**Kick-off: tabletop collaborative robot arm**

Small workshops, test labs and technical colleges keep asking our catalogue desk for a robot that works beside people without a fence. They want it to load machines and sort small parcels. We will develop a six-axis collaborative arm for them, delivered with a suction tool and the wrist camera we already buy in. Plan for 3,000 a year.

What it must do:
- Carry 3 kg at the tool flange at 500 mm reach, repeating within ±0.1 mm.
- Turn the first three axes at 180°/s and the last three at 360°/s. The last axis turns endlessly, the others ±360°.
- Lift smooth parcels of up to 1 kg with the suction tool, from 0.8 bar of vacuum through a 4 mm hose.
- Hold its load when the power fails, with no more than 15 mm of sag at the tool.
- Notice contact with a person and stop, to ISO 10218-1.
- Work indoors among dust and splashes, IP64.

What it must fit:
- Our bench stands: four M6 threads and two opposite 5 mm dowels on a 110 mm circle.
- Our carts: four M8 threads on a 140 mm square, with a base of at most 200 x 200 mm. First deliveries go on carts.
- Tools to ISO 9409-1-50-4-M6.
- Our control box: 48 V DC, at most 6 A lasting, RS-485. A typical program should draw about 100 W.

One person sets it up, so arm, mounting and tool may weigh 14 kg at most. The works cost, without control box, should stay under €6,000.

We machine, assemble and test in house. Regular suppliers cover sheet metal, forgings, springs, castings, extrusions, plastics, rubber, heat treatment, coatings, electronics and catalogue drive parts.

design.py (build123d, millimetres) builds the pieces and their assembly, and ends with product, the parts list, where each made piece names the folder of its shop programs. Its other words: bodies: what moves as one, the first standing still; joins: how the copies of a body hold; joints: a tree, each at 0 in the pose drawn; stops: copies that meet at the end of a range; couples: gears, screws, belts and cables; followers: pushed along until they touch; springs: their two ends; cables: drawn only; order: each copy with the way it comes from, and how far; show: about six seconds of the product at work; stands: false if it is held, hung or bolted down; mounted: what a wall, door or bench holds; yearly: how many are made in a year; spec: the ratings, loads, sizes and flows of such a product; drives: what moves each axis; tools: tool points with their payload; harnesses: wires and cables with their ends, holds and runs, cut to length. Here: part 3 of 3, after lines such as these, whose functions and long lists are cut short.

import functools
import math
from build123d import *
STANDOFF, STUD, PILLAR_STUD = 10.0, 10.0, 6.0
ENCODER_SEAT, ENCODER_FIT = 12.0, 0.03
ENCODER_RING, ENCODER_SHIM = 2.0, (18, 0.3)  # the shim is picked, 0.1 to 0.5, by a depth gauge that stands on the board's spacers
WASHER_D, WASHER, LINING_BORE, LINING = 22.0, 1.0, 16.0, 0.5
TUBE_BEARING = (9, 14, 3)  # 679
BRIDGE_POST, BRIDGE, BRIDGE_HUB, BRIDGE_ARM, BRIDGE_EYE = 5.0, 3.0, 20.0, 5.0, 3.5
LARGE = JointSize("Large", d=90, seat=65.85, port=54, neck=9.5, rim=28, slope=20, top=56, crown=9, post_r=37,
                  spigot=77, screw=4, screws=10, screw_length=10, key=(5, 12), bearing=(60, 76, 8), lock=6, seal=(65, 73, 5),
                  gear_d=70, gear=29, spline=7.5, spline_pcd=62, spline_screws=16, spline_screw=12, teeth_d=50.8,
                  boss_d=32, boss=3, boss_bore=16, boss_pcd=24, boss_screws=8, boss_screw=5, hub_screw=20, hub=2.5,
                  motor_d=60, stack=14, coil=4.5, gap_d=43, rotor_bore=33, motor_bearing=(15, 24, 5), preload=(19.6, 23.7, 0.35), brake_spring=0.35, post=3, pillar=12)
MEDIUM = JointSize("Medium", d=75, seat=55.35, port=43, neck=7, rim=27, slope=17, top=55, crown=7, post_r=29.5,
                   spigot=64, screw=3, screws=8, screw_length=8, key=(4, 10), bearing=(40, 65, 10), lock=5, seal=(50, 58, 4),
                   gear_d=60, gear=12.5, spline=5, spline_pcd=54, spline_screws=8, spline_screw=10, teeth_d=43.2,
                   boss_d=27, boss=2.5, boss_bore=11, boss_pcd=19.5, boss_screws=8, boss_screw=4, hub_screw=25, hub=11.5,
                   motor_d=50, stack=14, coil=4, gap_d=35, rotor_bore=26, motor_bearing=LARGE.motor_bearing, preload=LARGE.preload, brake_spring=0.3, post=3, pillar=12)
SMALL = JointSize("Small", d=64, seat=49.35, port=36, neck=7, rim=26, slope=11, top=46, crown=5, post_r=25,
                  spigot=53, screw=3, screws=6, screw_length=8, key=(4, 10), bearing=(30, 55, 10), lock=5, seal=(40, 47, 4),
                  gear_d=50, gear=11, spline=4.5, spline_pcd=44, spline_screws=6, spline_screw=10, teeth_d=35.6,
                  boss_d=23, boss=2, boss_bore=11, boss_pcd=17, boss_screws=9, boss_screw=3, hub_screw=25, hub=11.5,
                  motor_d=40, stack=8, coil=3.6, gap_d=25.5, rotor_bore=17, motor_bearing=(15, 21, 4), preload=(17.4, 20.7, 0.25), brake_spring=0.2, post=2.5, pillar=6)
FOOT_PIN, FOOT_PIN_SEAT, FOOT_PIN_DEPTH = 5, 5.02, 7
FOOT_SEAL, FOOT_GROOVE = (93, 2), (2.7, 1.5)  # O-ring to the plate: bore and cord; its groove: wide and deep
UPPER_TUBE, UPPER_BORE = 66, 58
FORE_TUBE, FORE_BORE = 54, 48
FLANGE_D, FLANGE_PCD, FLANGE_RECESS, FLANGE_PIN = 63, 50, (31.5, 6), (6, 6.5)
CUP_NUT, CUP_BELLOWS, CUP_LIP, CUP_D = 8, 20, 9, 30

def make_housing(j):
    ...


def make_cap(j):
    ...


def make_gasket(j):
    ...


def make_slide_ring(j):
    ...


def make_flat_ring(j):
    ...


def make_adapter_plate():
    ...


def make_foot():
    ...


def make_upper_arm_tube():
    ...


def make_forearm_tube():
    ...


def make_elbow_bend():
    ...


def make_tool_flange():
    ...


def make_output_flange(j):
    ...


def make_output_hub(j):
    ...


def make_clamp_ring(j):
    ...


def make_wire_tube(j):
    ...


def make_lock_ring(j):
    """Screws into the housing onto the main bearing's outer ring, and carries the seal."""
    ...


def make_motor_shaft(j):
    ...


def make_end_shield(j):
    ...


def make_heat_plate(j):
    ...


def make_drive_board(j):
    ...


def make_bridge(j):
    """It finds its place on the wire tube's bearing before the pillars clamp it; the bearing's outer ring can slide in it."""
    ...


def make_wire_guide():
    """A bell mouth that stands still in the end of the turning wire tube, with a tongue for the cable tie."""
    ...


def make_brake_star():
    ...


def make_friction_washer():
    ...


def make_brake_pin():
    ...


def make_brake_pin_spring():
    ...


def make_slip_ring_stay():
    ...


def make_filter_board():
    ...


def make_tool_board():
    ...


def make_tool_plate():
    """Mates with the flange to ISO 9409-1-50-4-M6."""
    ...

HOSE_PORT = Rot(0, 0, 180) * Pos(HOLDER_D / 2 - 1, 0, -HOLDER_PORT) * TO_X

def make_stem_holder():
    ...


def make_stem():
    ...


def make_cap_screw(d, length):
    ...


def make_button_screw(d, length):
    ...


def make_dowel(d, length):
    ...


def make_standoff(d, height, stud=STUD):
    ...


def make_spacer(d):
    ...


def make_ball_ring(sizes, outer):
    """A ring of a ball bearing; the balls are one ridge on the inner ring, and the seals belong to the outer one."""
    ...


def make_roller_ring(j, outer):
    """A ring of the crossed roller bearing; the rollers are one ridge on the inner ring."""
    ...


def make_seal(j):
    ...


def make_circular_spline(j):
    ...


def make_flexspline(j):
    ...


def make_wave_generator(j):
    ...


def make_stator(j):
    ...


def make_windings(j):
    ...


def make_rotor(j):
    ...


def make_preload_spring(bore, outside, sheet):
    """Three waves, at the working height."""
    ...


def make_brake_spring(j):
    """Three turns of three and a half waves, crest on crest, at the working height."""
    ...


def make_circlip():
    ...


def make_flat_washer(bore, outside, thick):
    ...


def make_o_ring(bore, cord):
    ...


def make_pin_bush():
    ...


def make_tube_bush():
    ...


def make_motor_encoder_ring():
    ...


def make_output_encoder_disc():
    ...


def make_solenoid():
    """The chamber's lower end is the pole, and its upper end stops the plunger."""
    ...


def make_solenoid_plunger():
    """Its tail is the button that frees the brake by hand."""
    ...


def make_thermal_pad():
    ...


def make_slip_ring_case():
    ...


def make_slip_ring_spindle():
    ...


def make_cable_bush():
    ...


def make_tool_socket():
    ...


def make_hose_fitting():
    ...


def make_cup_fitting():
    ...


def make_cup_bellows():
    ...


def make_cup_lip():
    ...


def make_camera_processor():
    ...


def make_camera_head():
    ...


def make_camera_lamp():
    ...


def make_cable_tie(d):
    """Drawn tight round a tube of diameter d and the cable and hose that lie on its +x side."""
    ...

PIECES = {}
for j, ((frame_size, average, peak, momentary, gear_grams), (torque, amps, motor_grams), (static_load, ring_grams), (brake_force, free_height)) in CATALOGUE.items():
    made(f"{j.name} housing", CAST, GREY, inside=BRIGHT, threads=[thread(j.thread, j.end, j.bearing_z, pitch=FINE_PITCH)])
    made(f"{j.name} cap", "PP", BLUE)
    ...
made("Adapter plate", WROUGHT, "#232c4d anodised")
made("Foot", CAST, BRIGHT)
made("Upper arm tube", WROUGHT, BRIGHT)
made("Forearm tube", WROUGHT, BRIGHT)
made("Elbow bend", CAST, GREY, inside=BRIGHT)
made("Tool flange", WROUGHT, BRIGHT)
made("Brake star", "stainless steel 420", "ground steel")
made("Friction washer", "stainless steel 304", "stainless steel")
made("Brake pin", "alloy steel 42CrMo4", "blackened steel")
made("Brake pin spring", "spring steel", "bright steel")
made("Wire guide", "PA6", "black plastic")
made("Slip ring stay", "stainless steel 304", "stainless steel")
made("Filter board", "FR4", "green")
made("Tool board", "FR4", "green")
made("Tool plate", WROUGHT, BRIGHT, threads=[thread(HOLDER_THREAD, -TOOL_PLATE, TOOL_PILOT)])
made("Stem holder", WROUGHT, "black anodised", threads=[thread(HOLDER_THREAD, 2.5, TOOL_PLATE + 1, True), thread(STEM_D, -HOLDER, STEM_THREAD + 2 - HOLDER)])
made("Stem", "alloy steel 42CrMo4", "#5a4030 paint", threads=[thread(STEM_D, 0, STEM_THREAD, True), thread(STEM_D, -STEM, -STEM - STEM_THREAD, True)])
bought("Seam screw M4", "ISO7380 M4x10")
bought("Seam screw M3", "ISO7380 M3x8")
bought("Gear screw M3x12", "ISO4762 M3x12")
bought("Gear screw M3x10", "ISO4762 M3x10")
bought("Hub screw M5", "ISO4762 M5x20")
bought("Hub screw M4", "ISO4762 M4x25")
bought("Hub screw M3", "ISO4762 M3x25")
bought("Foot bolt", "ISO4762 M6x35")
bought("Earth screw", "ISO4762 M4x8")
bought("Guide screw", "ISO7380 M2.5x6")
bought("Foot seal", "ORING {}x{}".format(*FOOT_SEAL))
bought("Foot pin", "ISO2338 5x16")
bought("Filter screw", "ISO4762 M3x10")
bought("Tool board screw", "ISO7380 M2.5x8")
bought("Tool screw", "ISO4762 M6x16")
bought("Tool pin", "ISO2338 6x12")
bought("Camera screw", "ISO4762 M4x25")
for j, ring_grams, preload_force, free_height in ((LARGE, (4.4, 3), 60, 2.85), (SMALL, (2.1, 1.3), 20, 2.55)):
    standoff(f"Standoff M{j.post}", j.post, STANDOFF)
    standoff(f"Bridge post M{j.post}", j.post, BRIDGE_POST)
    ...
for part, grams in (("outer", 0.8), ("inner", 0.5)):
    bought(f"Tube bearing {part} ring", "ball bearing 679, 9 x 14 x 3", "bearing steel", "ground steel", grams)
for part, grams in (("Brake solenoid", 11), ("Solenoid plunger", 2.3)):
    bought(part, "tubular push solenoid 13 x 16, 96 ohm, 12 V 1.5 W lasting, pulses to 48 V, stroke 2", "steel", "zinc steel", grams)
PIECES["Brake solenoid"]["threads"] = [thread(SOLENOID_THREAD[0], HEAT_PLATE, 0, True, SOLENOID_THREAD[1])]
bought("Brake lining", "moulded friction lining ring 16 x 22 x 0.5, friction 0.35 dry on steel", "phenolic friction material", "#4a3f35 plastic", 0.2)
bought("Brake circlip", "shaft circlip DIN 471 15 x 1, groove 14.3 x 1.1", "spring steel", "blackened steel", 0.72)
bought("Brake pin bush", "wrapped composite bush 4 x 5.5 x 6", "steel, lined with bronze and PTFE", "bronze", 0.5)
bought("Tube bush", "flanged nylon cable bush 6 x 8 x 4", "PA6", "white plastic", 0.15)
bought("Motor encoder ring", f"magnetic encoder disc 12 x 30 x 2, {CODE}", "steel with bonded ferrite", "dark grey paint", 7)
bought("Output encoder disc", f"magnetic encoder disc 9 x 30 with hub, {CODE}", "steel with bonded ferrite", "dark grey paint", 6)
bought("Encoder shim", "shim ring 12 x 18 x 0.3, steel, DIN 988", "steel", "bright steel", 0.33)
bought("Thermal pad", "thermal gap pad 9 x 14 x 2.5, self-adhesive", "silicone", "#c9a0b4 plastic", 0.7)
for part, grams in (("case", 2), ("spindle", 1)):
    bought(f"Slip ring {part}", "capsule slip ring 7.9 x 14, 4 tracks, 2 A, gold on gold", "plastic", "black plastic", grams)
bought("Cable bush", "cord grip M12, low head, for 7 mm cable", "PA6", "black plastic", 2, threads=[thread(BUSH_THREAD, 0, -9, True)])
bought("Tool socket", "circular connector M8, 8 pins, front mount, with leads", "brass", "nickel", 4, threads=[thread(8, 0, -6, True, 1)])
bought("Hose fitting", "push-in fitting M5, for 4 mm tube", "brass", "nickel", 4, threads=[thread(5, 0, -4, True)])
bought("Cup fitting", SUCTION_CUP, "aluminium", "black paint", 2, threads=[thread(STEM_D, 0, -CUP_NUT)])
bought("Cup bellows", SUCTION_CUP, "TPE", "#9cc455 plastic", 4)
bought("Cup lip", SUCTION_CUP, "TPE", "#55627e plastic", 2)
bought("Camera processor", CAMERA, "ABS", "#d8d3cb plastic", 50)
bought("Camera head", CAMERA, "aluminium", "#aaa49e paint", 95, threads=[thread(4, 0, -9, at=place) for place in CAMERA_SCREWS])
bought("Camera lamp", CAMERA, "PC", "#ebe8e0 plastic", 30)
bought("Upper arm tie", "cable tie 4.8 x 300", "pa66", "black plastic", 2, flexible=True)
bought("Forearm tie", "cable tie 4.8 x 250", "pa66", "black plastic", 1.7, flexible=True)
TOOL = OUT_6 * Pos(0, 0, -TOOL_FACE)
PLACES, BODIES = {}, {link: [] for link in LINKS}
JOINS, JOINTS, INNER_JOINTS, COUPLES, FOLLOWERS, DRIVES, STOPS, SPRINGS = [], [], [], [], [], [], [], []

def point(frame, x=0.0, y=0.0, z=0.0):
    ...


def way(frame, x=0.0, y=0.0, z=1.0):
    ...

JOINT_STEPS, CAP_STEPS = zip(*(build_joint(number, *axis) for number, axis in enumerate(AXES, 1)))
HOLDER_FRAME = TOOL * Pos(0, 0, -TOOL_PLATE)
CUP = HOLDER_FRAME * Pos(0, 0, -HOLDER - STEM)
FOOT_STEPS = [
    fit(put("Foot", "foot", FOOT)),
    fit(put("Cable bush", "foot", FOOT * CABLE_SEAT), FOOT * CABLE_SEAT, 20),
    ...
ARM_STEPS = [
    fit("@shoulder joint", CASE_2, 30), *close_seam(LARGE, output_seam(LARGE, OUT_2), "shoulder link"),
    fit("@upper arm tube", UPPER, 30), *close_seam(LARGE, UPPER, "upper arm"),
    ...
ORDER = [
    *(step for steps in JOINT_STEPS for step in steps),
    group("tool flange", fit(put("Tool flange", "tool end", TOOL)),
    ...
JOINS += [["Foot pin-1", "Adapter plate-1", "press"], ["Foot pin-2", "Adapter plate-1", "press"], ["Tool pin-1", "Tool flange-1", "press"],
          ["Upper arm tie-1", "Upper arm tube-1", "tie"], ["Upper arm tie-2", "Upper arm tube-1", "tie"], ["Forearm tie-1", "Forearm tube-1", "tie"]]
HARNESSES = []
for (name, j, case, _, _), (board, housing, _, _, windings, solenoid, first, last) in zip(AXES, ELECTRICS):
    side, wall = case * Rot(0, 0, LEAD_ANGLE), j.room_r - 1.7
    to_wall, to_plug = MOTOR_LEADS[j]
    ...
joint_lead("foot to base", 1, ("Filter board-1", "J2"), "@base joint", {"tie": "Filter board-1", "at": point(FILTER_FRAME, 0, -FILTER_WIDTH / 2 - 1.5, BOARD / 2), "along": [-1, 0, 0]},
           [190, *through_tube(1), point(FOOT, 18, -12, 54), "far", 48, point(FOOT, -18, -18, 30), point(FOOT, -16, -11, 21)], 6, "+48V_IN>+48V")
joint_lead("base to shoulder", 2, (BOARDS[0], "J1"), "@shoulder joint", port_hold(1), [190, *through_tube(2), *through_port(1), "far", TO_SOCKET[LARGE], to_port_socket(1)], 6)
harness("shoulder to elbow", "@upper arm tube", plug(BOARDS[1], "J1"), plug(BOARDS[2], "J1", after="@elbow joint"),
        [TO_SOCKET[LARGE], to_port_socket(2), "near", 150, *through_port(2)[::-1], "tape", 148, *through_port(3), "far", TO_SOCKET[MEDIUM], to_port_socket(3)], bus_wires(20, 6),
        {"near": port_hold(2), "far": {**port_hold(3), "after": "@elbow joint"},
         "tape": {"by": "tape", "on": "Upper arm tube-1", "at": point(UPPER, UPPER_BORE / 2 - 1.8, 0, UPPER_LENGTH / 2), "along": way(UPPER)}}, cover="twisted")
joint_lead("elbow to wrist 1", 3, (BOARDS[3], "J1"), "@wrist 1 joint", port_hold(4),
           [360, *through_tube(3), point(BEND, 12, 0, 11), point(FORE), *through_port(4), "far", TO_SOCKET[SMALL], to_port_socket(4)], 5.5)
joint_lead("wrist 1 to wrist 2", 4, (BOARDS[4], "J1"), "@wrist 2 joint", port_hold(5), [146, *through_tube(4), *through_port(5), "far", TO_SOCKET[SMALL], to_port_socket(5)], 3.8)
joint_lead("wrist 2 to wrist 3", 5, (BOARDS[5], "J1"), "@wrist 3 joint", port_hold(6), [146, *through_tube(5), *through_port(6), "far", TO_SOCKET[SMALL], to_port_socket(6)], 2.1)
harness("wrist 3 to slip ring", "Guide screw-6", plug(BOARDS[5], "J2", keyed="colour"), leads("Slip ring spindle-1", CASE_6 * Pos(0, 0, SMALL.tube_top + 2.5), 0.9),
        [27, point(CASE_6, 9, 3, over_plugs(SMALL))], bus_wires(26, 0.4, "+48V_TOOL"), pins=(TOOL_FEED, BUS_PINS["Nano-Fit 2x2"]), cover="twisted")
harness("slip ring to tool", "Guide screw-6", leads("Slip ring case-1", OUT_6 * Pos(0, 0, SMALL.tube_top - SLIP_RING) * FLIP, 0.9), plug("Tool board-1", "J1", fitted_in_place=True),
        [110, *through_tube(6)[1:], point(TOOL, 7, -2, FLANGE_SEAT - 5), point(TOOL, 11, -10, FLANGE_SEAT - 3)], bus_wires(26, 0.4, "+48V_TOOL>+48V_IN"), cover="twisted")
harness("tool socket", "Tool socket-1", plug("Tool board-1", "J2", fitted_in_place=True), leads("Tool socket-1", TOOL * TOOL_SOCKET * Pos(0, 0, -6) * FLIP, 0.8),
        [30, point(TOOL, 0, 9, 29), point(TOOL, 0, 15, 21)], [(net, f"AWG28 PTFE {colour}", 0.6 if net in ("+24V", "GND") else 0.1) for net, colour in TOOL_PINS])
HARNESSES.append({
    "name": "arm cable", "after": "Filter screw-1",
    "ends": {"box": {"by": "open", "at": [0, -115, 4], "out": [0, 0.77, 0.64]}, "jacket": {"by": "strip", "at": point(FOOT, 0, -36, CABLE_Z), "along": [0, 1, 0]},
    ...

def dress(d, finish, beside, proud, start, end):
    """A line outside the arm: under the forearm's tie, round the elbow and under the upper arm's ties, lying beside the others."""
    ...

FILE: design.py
def camera_cable(d, finish, beside, proud, socket):
    start = [["tool end", point(TOOL, *socket), [0, 0, 1]], ["second wrist link", [-166, 208, 347 + proud], [0.4, -0.9, 0.15]], ["forearm", [-106, 72, 361 + proud], [0.5, -0.85, 0]]]
    end = [["upper arm", [100 + proud, 47, 235], [-0.08, 0, -1]], ["foot", [110 + proud, 45, 50], [0.12, 0.1, -1]], ["foot", [142 + proud, 90, d / 2], [0.6, 0.8, 0]]]
    return dress(d, finish, beside, proud, start, end)


DRESS = [camera_cable(4.5, "black rubber", 2.4, 2.4, (58, 0, 31)), camera_cable(2.5, "#77746e plastic", -0.6, 5.6, (38, 0, 41)),
         dress(4, "#e6e0d2 plastic", -2.4, 2.2,
               [["tool end", point(HOLDER_FRAME * HOSE_PORT, z=14.5), way(HOLDER_FRAME * HOSE_PORT)], ["second wrist link", [-40, 176, 172], [0.45, -0.5, -0.7]],
                ["first wrist link", [-45, 95, 185], [-0.35, -0.55, 0.75]], ["forearm", [-86, 52, 315], [0.05, -0.15, 1]]],
               [["upper arm", [104, 41, 235], [0, -0.1, -1]], ["foot", [115, 0, 70], [-0.2, -0.45, -0.85]], ["foot", [40, -72, 32], [-0.8, -0.6, 0]], ["foot", [9, -116, 2], [-0.2, -0.5, -0.85]]])]


def copies(name, piece):
    return [place * piece for place in PLACES[name]]


if __name__ == "__main__":
    assembly = Compound(children=[
        *copies("Adapter plate", make_adapter_plate()),  # Adapter plate
        *copies("Foot", make_foot()),  # Foot
        *copies("Upper arm tube", make_upper_arm_tube()),  # Upper arm tube
        *copies("Elbow bend", make_elbow_bend()),  # Elbow bend
        *copies("Forearm tube", make_forearm_tube()),  # Forearm tube
        *copies("Tool flange", make_tool_flange()),  # Tool flange
        *copies("Large housing", make_housing(LARGE)),  # Large housing
        *copies("Large cap", make_cap(LARGE)),  # Large cap
        *copies("Large gasket", make_gasket(LARGE)),  # Large gasket
        *copies("Large slide ring", make_slide_ring(LARGE)),  # Large slide ring
        *copies("Large flat ring", make_flat_ring(LARGE)),  # Large flat ring
        *copies("Large output flange", make_output_flange(LARGE)),  # Large output flange
        *copies("Large output hub", make_output_hub(LARGE)),  # Large output hub
        *copies("Large clamp ring", make_clamp_ring(LARGE)),  # Large clamp ring
        *copies("Large wire tube", make_wire_tube(LARGE)),  # Large wire tube
        *copies("Large lock ring", make_lock_ring(LARGE)),  # Large lock ring
        *copies("Large motor shaft", make_motor_shaft(LARGE)),  # Large motor shaft
        *copies("Large end shield", make_end_shield(LARGE)),  # Large end shield
        *copies("Large heat sink plate", make_heat_plate(LARGE)),  # Large heat sink plate
        *copies("Large drive board", make_drive_board(LARGE)),  # Large drive board
        *copies("Large circular spline", make_circular_spline(LARGE)),  # Large circular spline
        *copies("Large flexspline", make_flexspline(LARGE)),  # Large flexspline
        *copies("Large wave generator", make_wave_generator(LARGE)),  # Large wave generator
        *copies("Large stator", make_stator(LARGE)),  # Large stator
        *copies("Large windings", make_windings(LARGE)),  # Large windings
        *copies("Large rotor", make_rotor(LARGE)),  # Large rotor
        *copies("Large main bearing outer ring", make_roller_ring(LARGE, outer=True)),  # Large main bearing outer ring
        *copies("Large main bearing inner ring", make_roller_ring(LARGE, outer=False)),  # Large main bearing inner ring
        *copies("Large output seal", make_seal(LARGE)),  # Large output seal
        *copies("Large brake spring", make_brake_spring(LARGE)),  # Large brake spring
        *copies("Large bridge", make_bridge(LARGE)),  # Large bridge
        *copies("Medium housing", make_housing(MEDIUM)),  # Medium housing
        *copies("Medium cap", make_cap(MEDIUM)),  # Medium cap
        *copies("Medium gasket", make_gasket(MEDIUM)),  # Medium gasket
        *copies("Medium slide ring", make_slide_ring(MEDIUM)),  # Medium slide ring
        *copies("Medium flat ring", make_flat_ring(MEDIUM)),  # Medium flat ring
        *copies("Medium output flange", make_output_flange(MEDIUM)),  # Medium output flange
        *copies("Medium output hub", make_output_hub(MEDIUM)),  # Medium output hub
        *copies("Medium clamp ring", make_clamp_ring(MEDIUM)),  # Medium clamp ring
        *copies("Medium wire tube", make_wire_tube(MEDIUM)),  # Medium wire tube
        *copies("Medium lock ring", make_lock_ring(MEDIUM)),  # Medium lock ring
        *copies("Medium motor shaft", make_motor_shaft(MEDIUM)),  # Medium motor shaft
        *copies("Medium end shield", make_end_shield(MEDIUM)),  # Medium end shield
        *copies("Medium heat sink plate", make_heat_plate(MEDIUM)),  # Medium heat sink plate
        *copies("Medium drive board", make_drive_board(MEDIUM)),  # Medium drive board
        *copies("Medium circular spline", make_circular_spline(MEDIUM)),  # Medium circular spline
        *copies("Medium flexspline", make_flexspline(MEDIUM)),  # Medium flexspline
        *copies("Medium wave generator", make_wave_generator(MEDIUM)),  # Medium wave generator
        *copies("Medium stator", make_stator(MEDIUM)),  # Medium stator
        *copies("Medium windings", make_windings(MEDIUM)),  # Medium windings
        *copies("Medium rotor", make_rotor(MEDIUM)),  # Medium rotor
        *copies("Medium main bearing outer ring", make_roller_ring(MEDIUM, outer=True)),  # Medium main bearing outer ring
        *copies("Medium main bearing inner ring", make_roller_ring(MEDIUM, outer=False)),  # Medium main bearing inner ring
        *copies("Medium output seal", make_seal(MEDIUM)),  # Medium output seal
        *copies("Medium brake spring", make_brake_spring(MEDIUM)),  # Medium brake spring
        *copies("Medium bridge", make_bridge(MEDIUM)),  # Medium bridge
        *copies("Small housing", make_housing(SMALL)),  # Small housing
        *copies("Small cap", make_cap(SMALL)),  # Small cap
        *copies("Small gasket", make_gasket(SMALL)),  # Small gasket
        *copies("Small slide ring", make_slide_ring(SMALL)),  # Small slide ring
        *copies("Small flat ring", make_flat_ring(SMALL)),  # Small flat ring
        *copies("Small output flange", make_output_flange(SMALL)),  # Small output flange
        *copies("Small output hub", make_output_hub(SMALL)),  # Small output hub
        *copies("Small clamp ring", make_clamp_ring(SMALL)),  # Small clamp ring
        *copies("Small wire tube", make_wire_tube(SMALL)),  # Small wire tube
        *copies("Small lock ring", make_lock_ring(SMALL)),  # Small lock ring
        *copies("Small motor shaft", make_motor_shaft(SMALL)),  # Small motor shaft
        *copies("Small end shield", make_end_shield(SMALL)),  # Small end shield
        *copies("Small heat sink plate", make_heat_plate(SMALL)),  # Small heat sink plate
        *copies("Small drive board", make_drive_board(SMALL)),  # Small drive board
        *copies("Small circular spline", make_circular_spline(SMALL)),  # Small circular spline
        *copies("Small flexspline", make_flexspline(SMALL)),  # Small flexspline
        *copies("Small wave generator", make_wave_generator(SMALL)),  # Small wave generator
        *copies("Small stator", make_stator(SMALL)),  # Small stator
        *copies("Small windings", make_windings(SMALL)),  # Small windings
        *copies("Small rotor", make_rotor(SMALL)),  # Small rotor
        *copies("Small main bearing outer ring", make_roller_ring(SMALL, outer=True)),  # Small main bearing outer ring
        *copies("Small main bearing inner ring", make_roller_ring(SMALL, outer=False)),  # Small main bearing inner ring
        *copies("Small output seal", make_seal(SMALL)),  # Small output seal
        *copies("Small brake spring", make_brake_spring(SMALL)),  # Small brake spring
        *copies("Small bridge", make_bridge(SMALL)),  # Small bridge
        *copies("Brake star", make_brake_star()),  # Brake star
        *copies("Friction washer", make_friction_washer()),  # Friction washer
        *copies("Brake lining", make_flat_washer(LINING_BORE, WASHER_D, LINING)),  # Brake lining
        *copies("Brake circlip", make_circlip()),  # Brake circlip
        *copies("Brake pin", make_brake_pin()),  # Brake pin
        *copies("Solenoid plunger", make_solenoid_plunger()),  # Solenoid plunger
        *copies("Brake pin spring", make_brake_pin_spring()),  # Brake pin spring
        *copies("Brake pin bush", make_pin_bush()),  # Brake pin bush
        *copies("Encoder shim", make_flat_washer(ENCODER_SEAT, *ENCODER_SHIM)),  # Encoder shim
        *copies("Wire guide", make_wire_guide()),  # Wire guide
        *copies("Tube bush", make_tube_bush()),  # Tube bush
        *copies("Motor encoder ring", make_motor_encoder_ring()),  # Motor encoder ring
        *copies("Output encoder disc", make_output_encoder_disc()),  # Output encoder disc
        *copies("Thermal pad", make_thermal_pad()),  # Thermal pad
        *copies("Slip ring case", make_slip_ring_case()),  # Slip ring case
        *copies("Slip ring spindle", make_slip_ring_spindle()),  # Slip ring spindle
        *copies("Slip ring stay", make_slip_ring_stay()),  # Slip ring stay
        *copies("Filter board", make_filter_board()),  # Filter board
        *copies("Tool board", make_tool_board()),  # Tool board
        *copies("Cable bush", make_cable_bush()),  # Cable bush
        *copies("Tool socket", make_tool_socket()),  # Tool socket
        *copies("Tool plate", make_tool_plate()),  # Tool plate
        *copies("Stem holder", make_stem_holder()),  # Stem holder
        *copies("Stem", make_stem()),  # Stem
        *copies("Hose fitting", make_hose_fitting()),  # Hose fitting
        *copies("Cup fitting", make_cup_fitting()),  # Cup fitting
        *copies("Cup bellows", make_cup_bellows()),  # Cup bellows
        *copies("Cup lip", make_cup_lip()),  # Cup lip
        *copies("Camera processor", make_camera_processor()),  # Camera processor

        *copies("Camera head", make_camera_head()),  # Camera head
        *copies("Camera lamp", make_camera_lamp()),  # Camera lamp
        *copies("Brake solenoid", make_solenoid()),  # Brake solenoid
        *copies("Preload spring 6802", make_preload_spring(*LARGE.preload)),  # Preload spring 6802
        *copies("Preload spring 6702", make_preload_spring(*SMALL.preload)),  # Preload spring 6702
        *copies("Motor bearing 6802 outer ring", make_ball_ring(LARGE.motor_bearing, outer=True)),  # Motor bearing 6802 outer ring
        *copies("Motor bearing 6802 inner ring", make_ball_ring(LARGE.motor_bearing, outer=False)),  # Motor bearing 6802 inner ring
        *copies("Motor bearing 6702 outer ring", make_ball_ring(SMALL.motor_bearing, outer=True)),  # Motor bearing 6702 outer ring
        *copies("Motor bearing 6702 inner ring", make_ball_ring(SMALL.motor_bearing, outer=False)),  # Motor bearing 6702 inner ring
        *copies("Tube bearing outer ring", make_ball_ring(TUBE_BEARING, outer=True)),  # Tube bearing outer ring
        *copies("Tube bearing inner ring", make_ball_ring(TUBE_BEARING, outer=False)),  # Tube bearing inner ring
        *copies("Upper arm tie", make_cable_tie(UPPER_TUBE)),  # Upper arm tie
        *copies("Forearm tie", make_cable_tie(FORE_TUBE)),  # Forearm tie
        *copies("Standoff M3", make_standoff(3, STANDOFF)),  # Standoff M3
        *copies("Standoff M2.5", make_standoff(2.5, STANDOFF)),  # Standoff M2.5
        *copies("Pillar M3", make_standoff(3, LARGE.pillar, PILLAR_STUD)),  # Pillar M3
        *copies("Pillar M2.5", make_standoff(2.5, SMALL.pillar, PILLAR_STUD)),  # Pillar M2.5
        *copies("Bridge post M3", make_standoff(3, BRIDGE_POST)),  # Bridge post M3
        *copies("Bridge post M2.5", make_standoff(2.5, BRIDGE_POST)),  # Bridge post M2.5
        *copies("Seam pin 5", make_dowel(*LARGE.key)),  # Seam pin 5
        *copies("Seam pin 4", make_dowel(*SMALL.key)),  # Seam pin 4
        *copies("Spacer M3", make_spacer(3)),  # Spacer M3
        *copies("Spacer M2.5", make_spacer(2.5)),  # Spacer M2.5
        *copies("Seam screw M4", make_button_screw(4, LARGE.screw_length)),  # Seam screw M4
        *copies("Seam screw M3", make_button_screw(3, SMALL.screw_length)),  # Seam screw M3
        *copies("Gear screw M3x12", make_cap_screw(3, LARGE.spline_screw)),  # Gear screw M3x12
        *copies("Gear screw M3x10", make_cap_screw(3, SMALL.spline_screw)),  # Gear screw M3x10
        *copies("Hub screw M5", make_cap_screw(5, LARGE.hub_screw)),  # Hub screw M5
        *copies("Hub screw M4", make_cap_screw(4, MEDIUM.hub_screw)),  # Hub screw M4
        *copies("Earth screw", make_cap_screw(4, 8)),  # Earth screw
        *copies("Guide screw", make_button_screw(2.5, 6)),  # Guide screw
        *copies("Foot seal", make_o_ring(*FOOT_SEAL)),  # Foot seal
        *copies("Hub screw M3", make_cap_screw(3, SMALL.hub_screw)),  # Hub screw M3
        *copies("Cap screw M3", make_button_screw(3, 6)),  # Cap screw M3
        *copies("Cap screw M2.5", make_button_screw(2.5, 6)),  # Cap screw M2.5
        *copies("Foot bolt", make_cap_screw(6, 35)),  # Foot bolt
        *copies("Foot pin", make_dowel(FOOT_PIN, 16)),  # Foot pin
        *copies("Filter screw", make_cap_screw(3, 10)),  # Filter screw
        *copies("Tool board screw", make_button_screw(2.5, 8)),  # Tool board screw
        *copies("Tool screw", make_cap_screw(6, 16)),  # Tool screw
        *copies("Tool pin", make_dowel(FLANGE_PIN[0], 12)),  # Tool pin
        *copies("Camera screw", make_cap_screw(4, 25)),  # Camera screw
    ])

product = {
    "name": "Six-axis collaborative robot arm, 3 kg, with suction tool",
    "yearly": 3000,
    "pieces": PIECES,
    "bodies": BODIES,
    "joins": JOINS,
    "joints": JOINTS + INNER_JOINTS,
    "couples": COUPLES,
    "followers": FOLLOWERS,
    "stops": STOPS,
    "springs": SPRINGS,
    "drives": DRIVES,
    "tools": [{"on": "Tool flange-1", "at": point(TOOL), "payload_kg": 3}],
    "harnesses": HARNESSES,
    "cables": DRESS,
    "order": ORDER,
    "show": [{"move": {"shoulder": -22, "elbow": 1, "wrist 1": -21, "wrist 3": -90}, "seconds": 1},
             {"move": {"shoulder": -5, "elbow": 25, "wrist 1": 20}, "seconds": 0.9},
             {"move": {"base": 45, "shoulder": -15, "elbow": 45, "wrist 1": 30, "wrist 2": 35, "wrist 3": 0}, "seconds": 1.2},
             {"move": {"base": 85, "shoulder": -48, "elbow": 32, "wrist 1": -16, "wrist 2": 0, "wrist 3": 90}, "seconds": 1.3},
             {"move": {"shoulder": -20, "elbow": 30, "wrist 1": 10}, "seconds": 0.7},
             {"move": {"base": 0, "shoulder": 0, "elbow": 0, "wrist 1": 0, "wrist 3": 0}, "seconds": 1.5}],
    "stands": False,
    "mounted": ["Adapter plate-1"],
    "spec": {"grams": 12450, "volts": 48, "watts": 100, "ip": 64, "mates": [["Tool flange-1", "PCD 50"], ["Foot-1", "PCD 110"]],
             "flows": [{"of": "air", "bar": 0.8, "in": point(CUP, z=-CUP_NUT - CUP_BELLOWS), "out": point(HOLDER_FRAME * HOSE_PORT, z=10), "bore": 2.4}]},
}
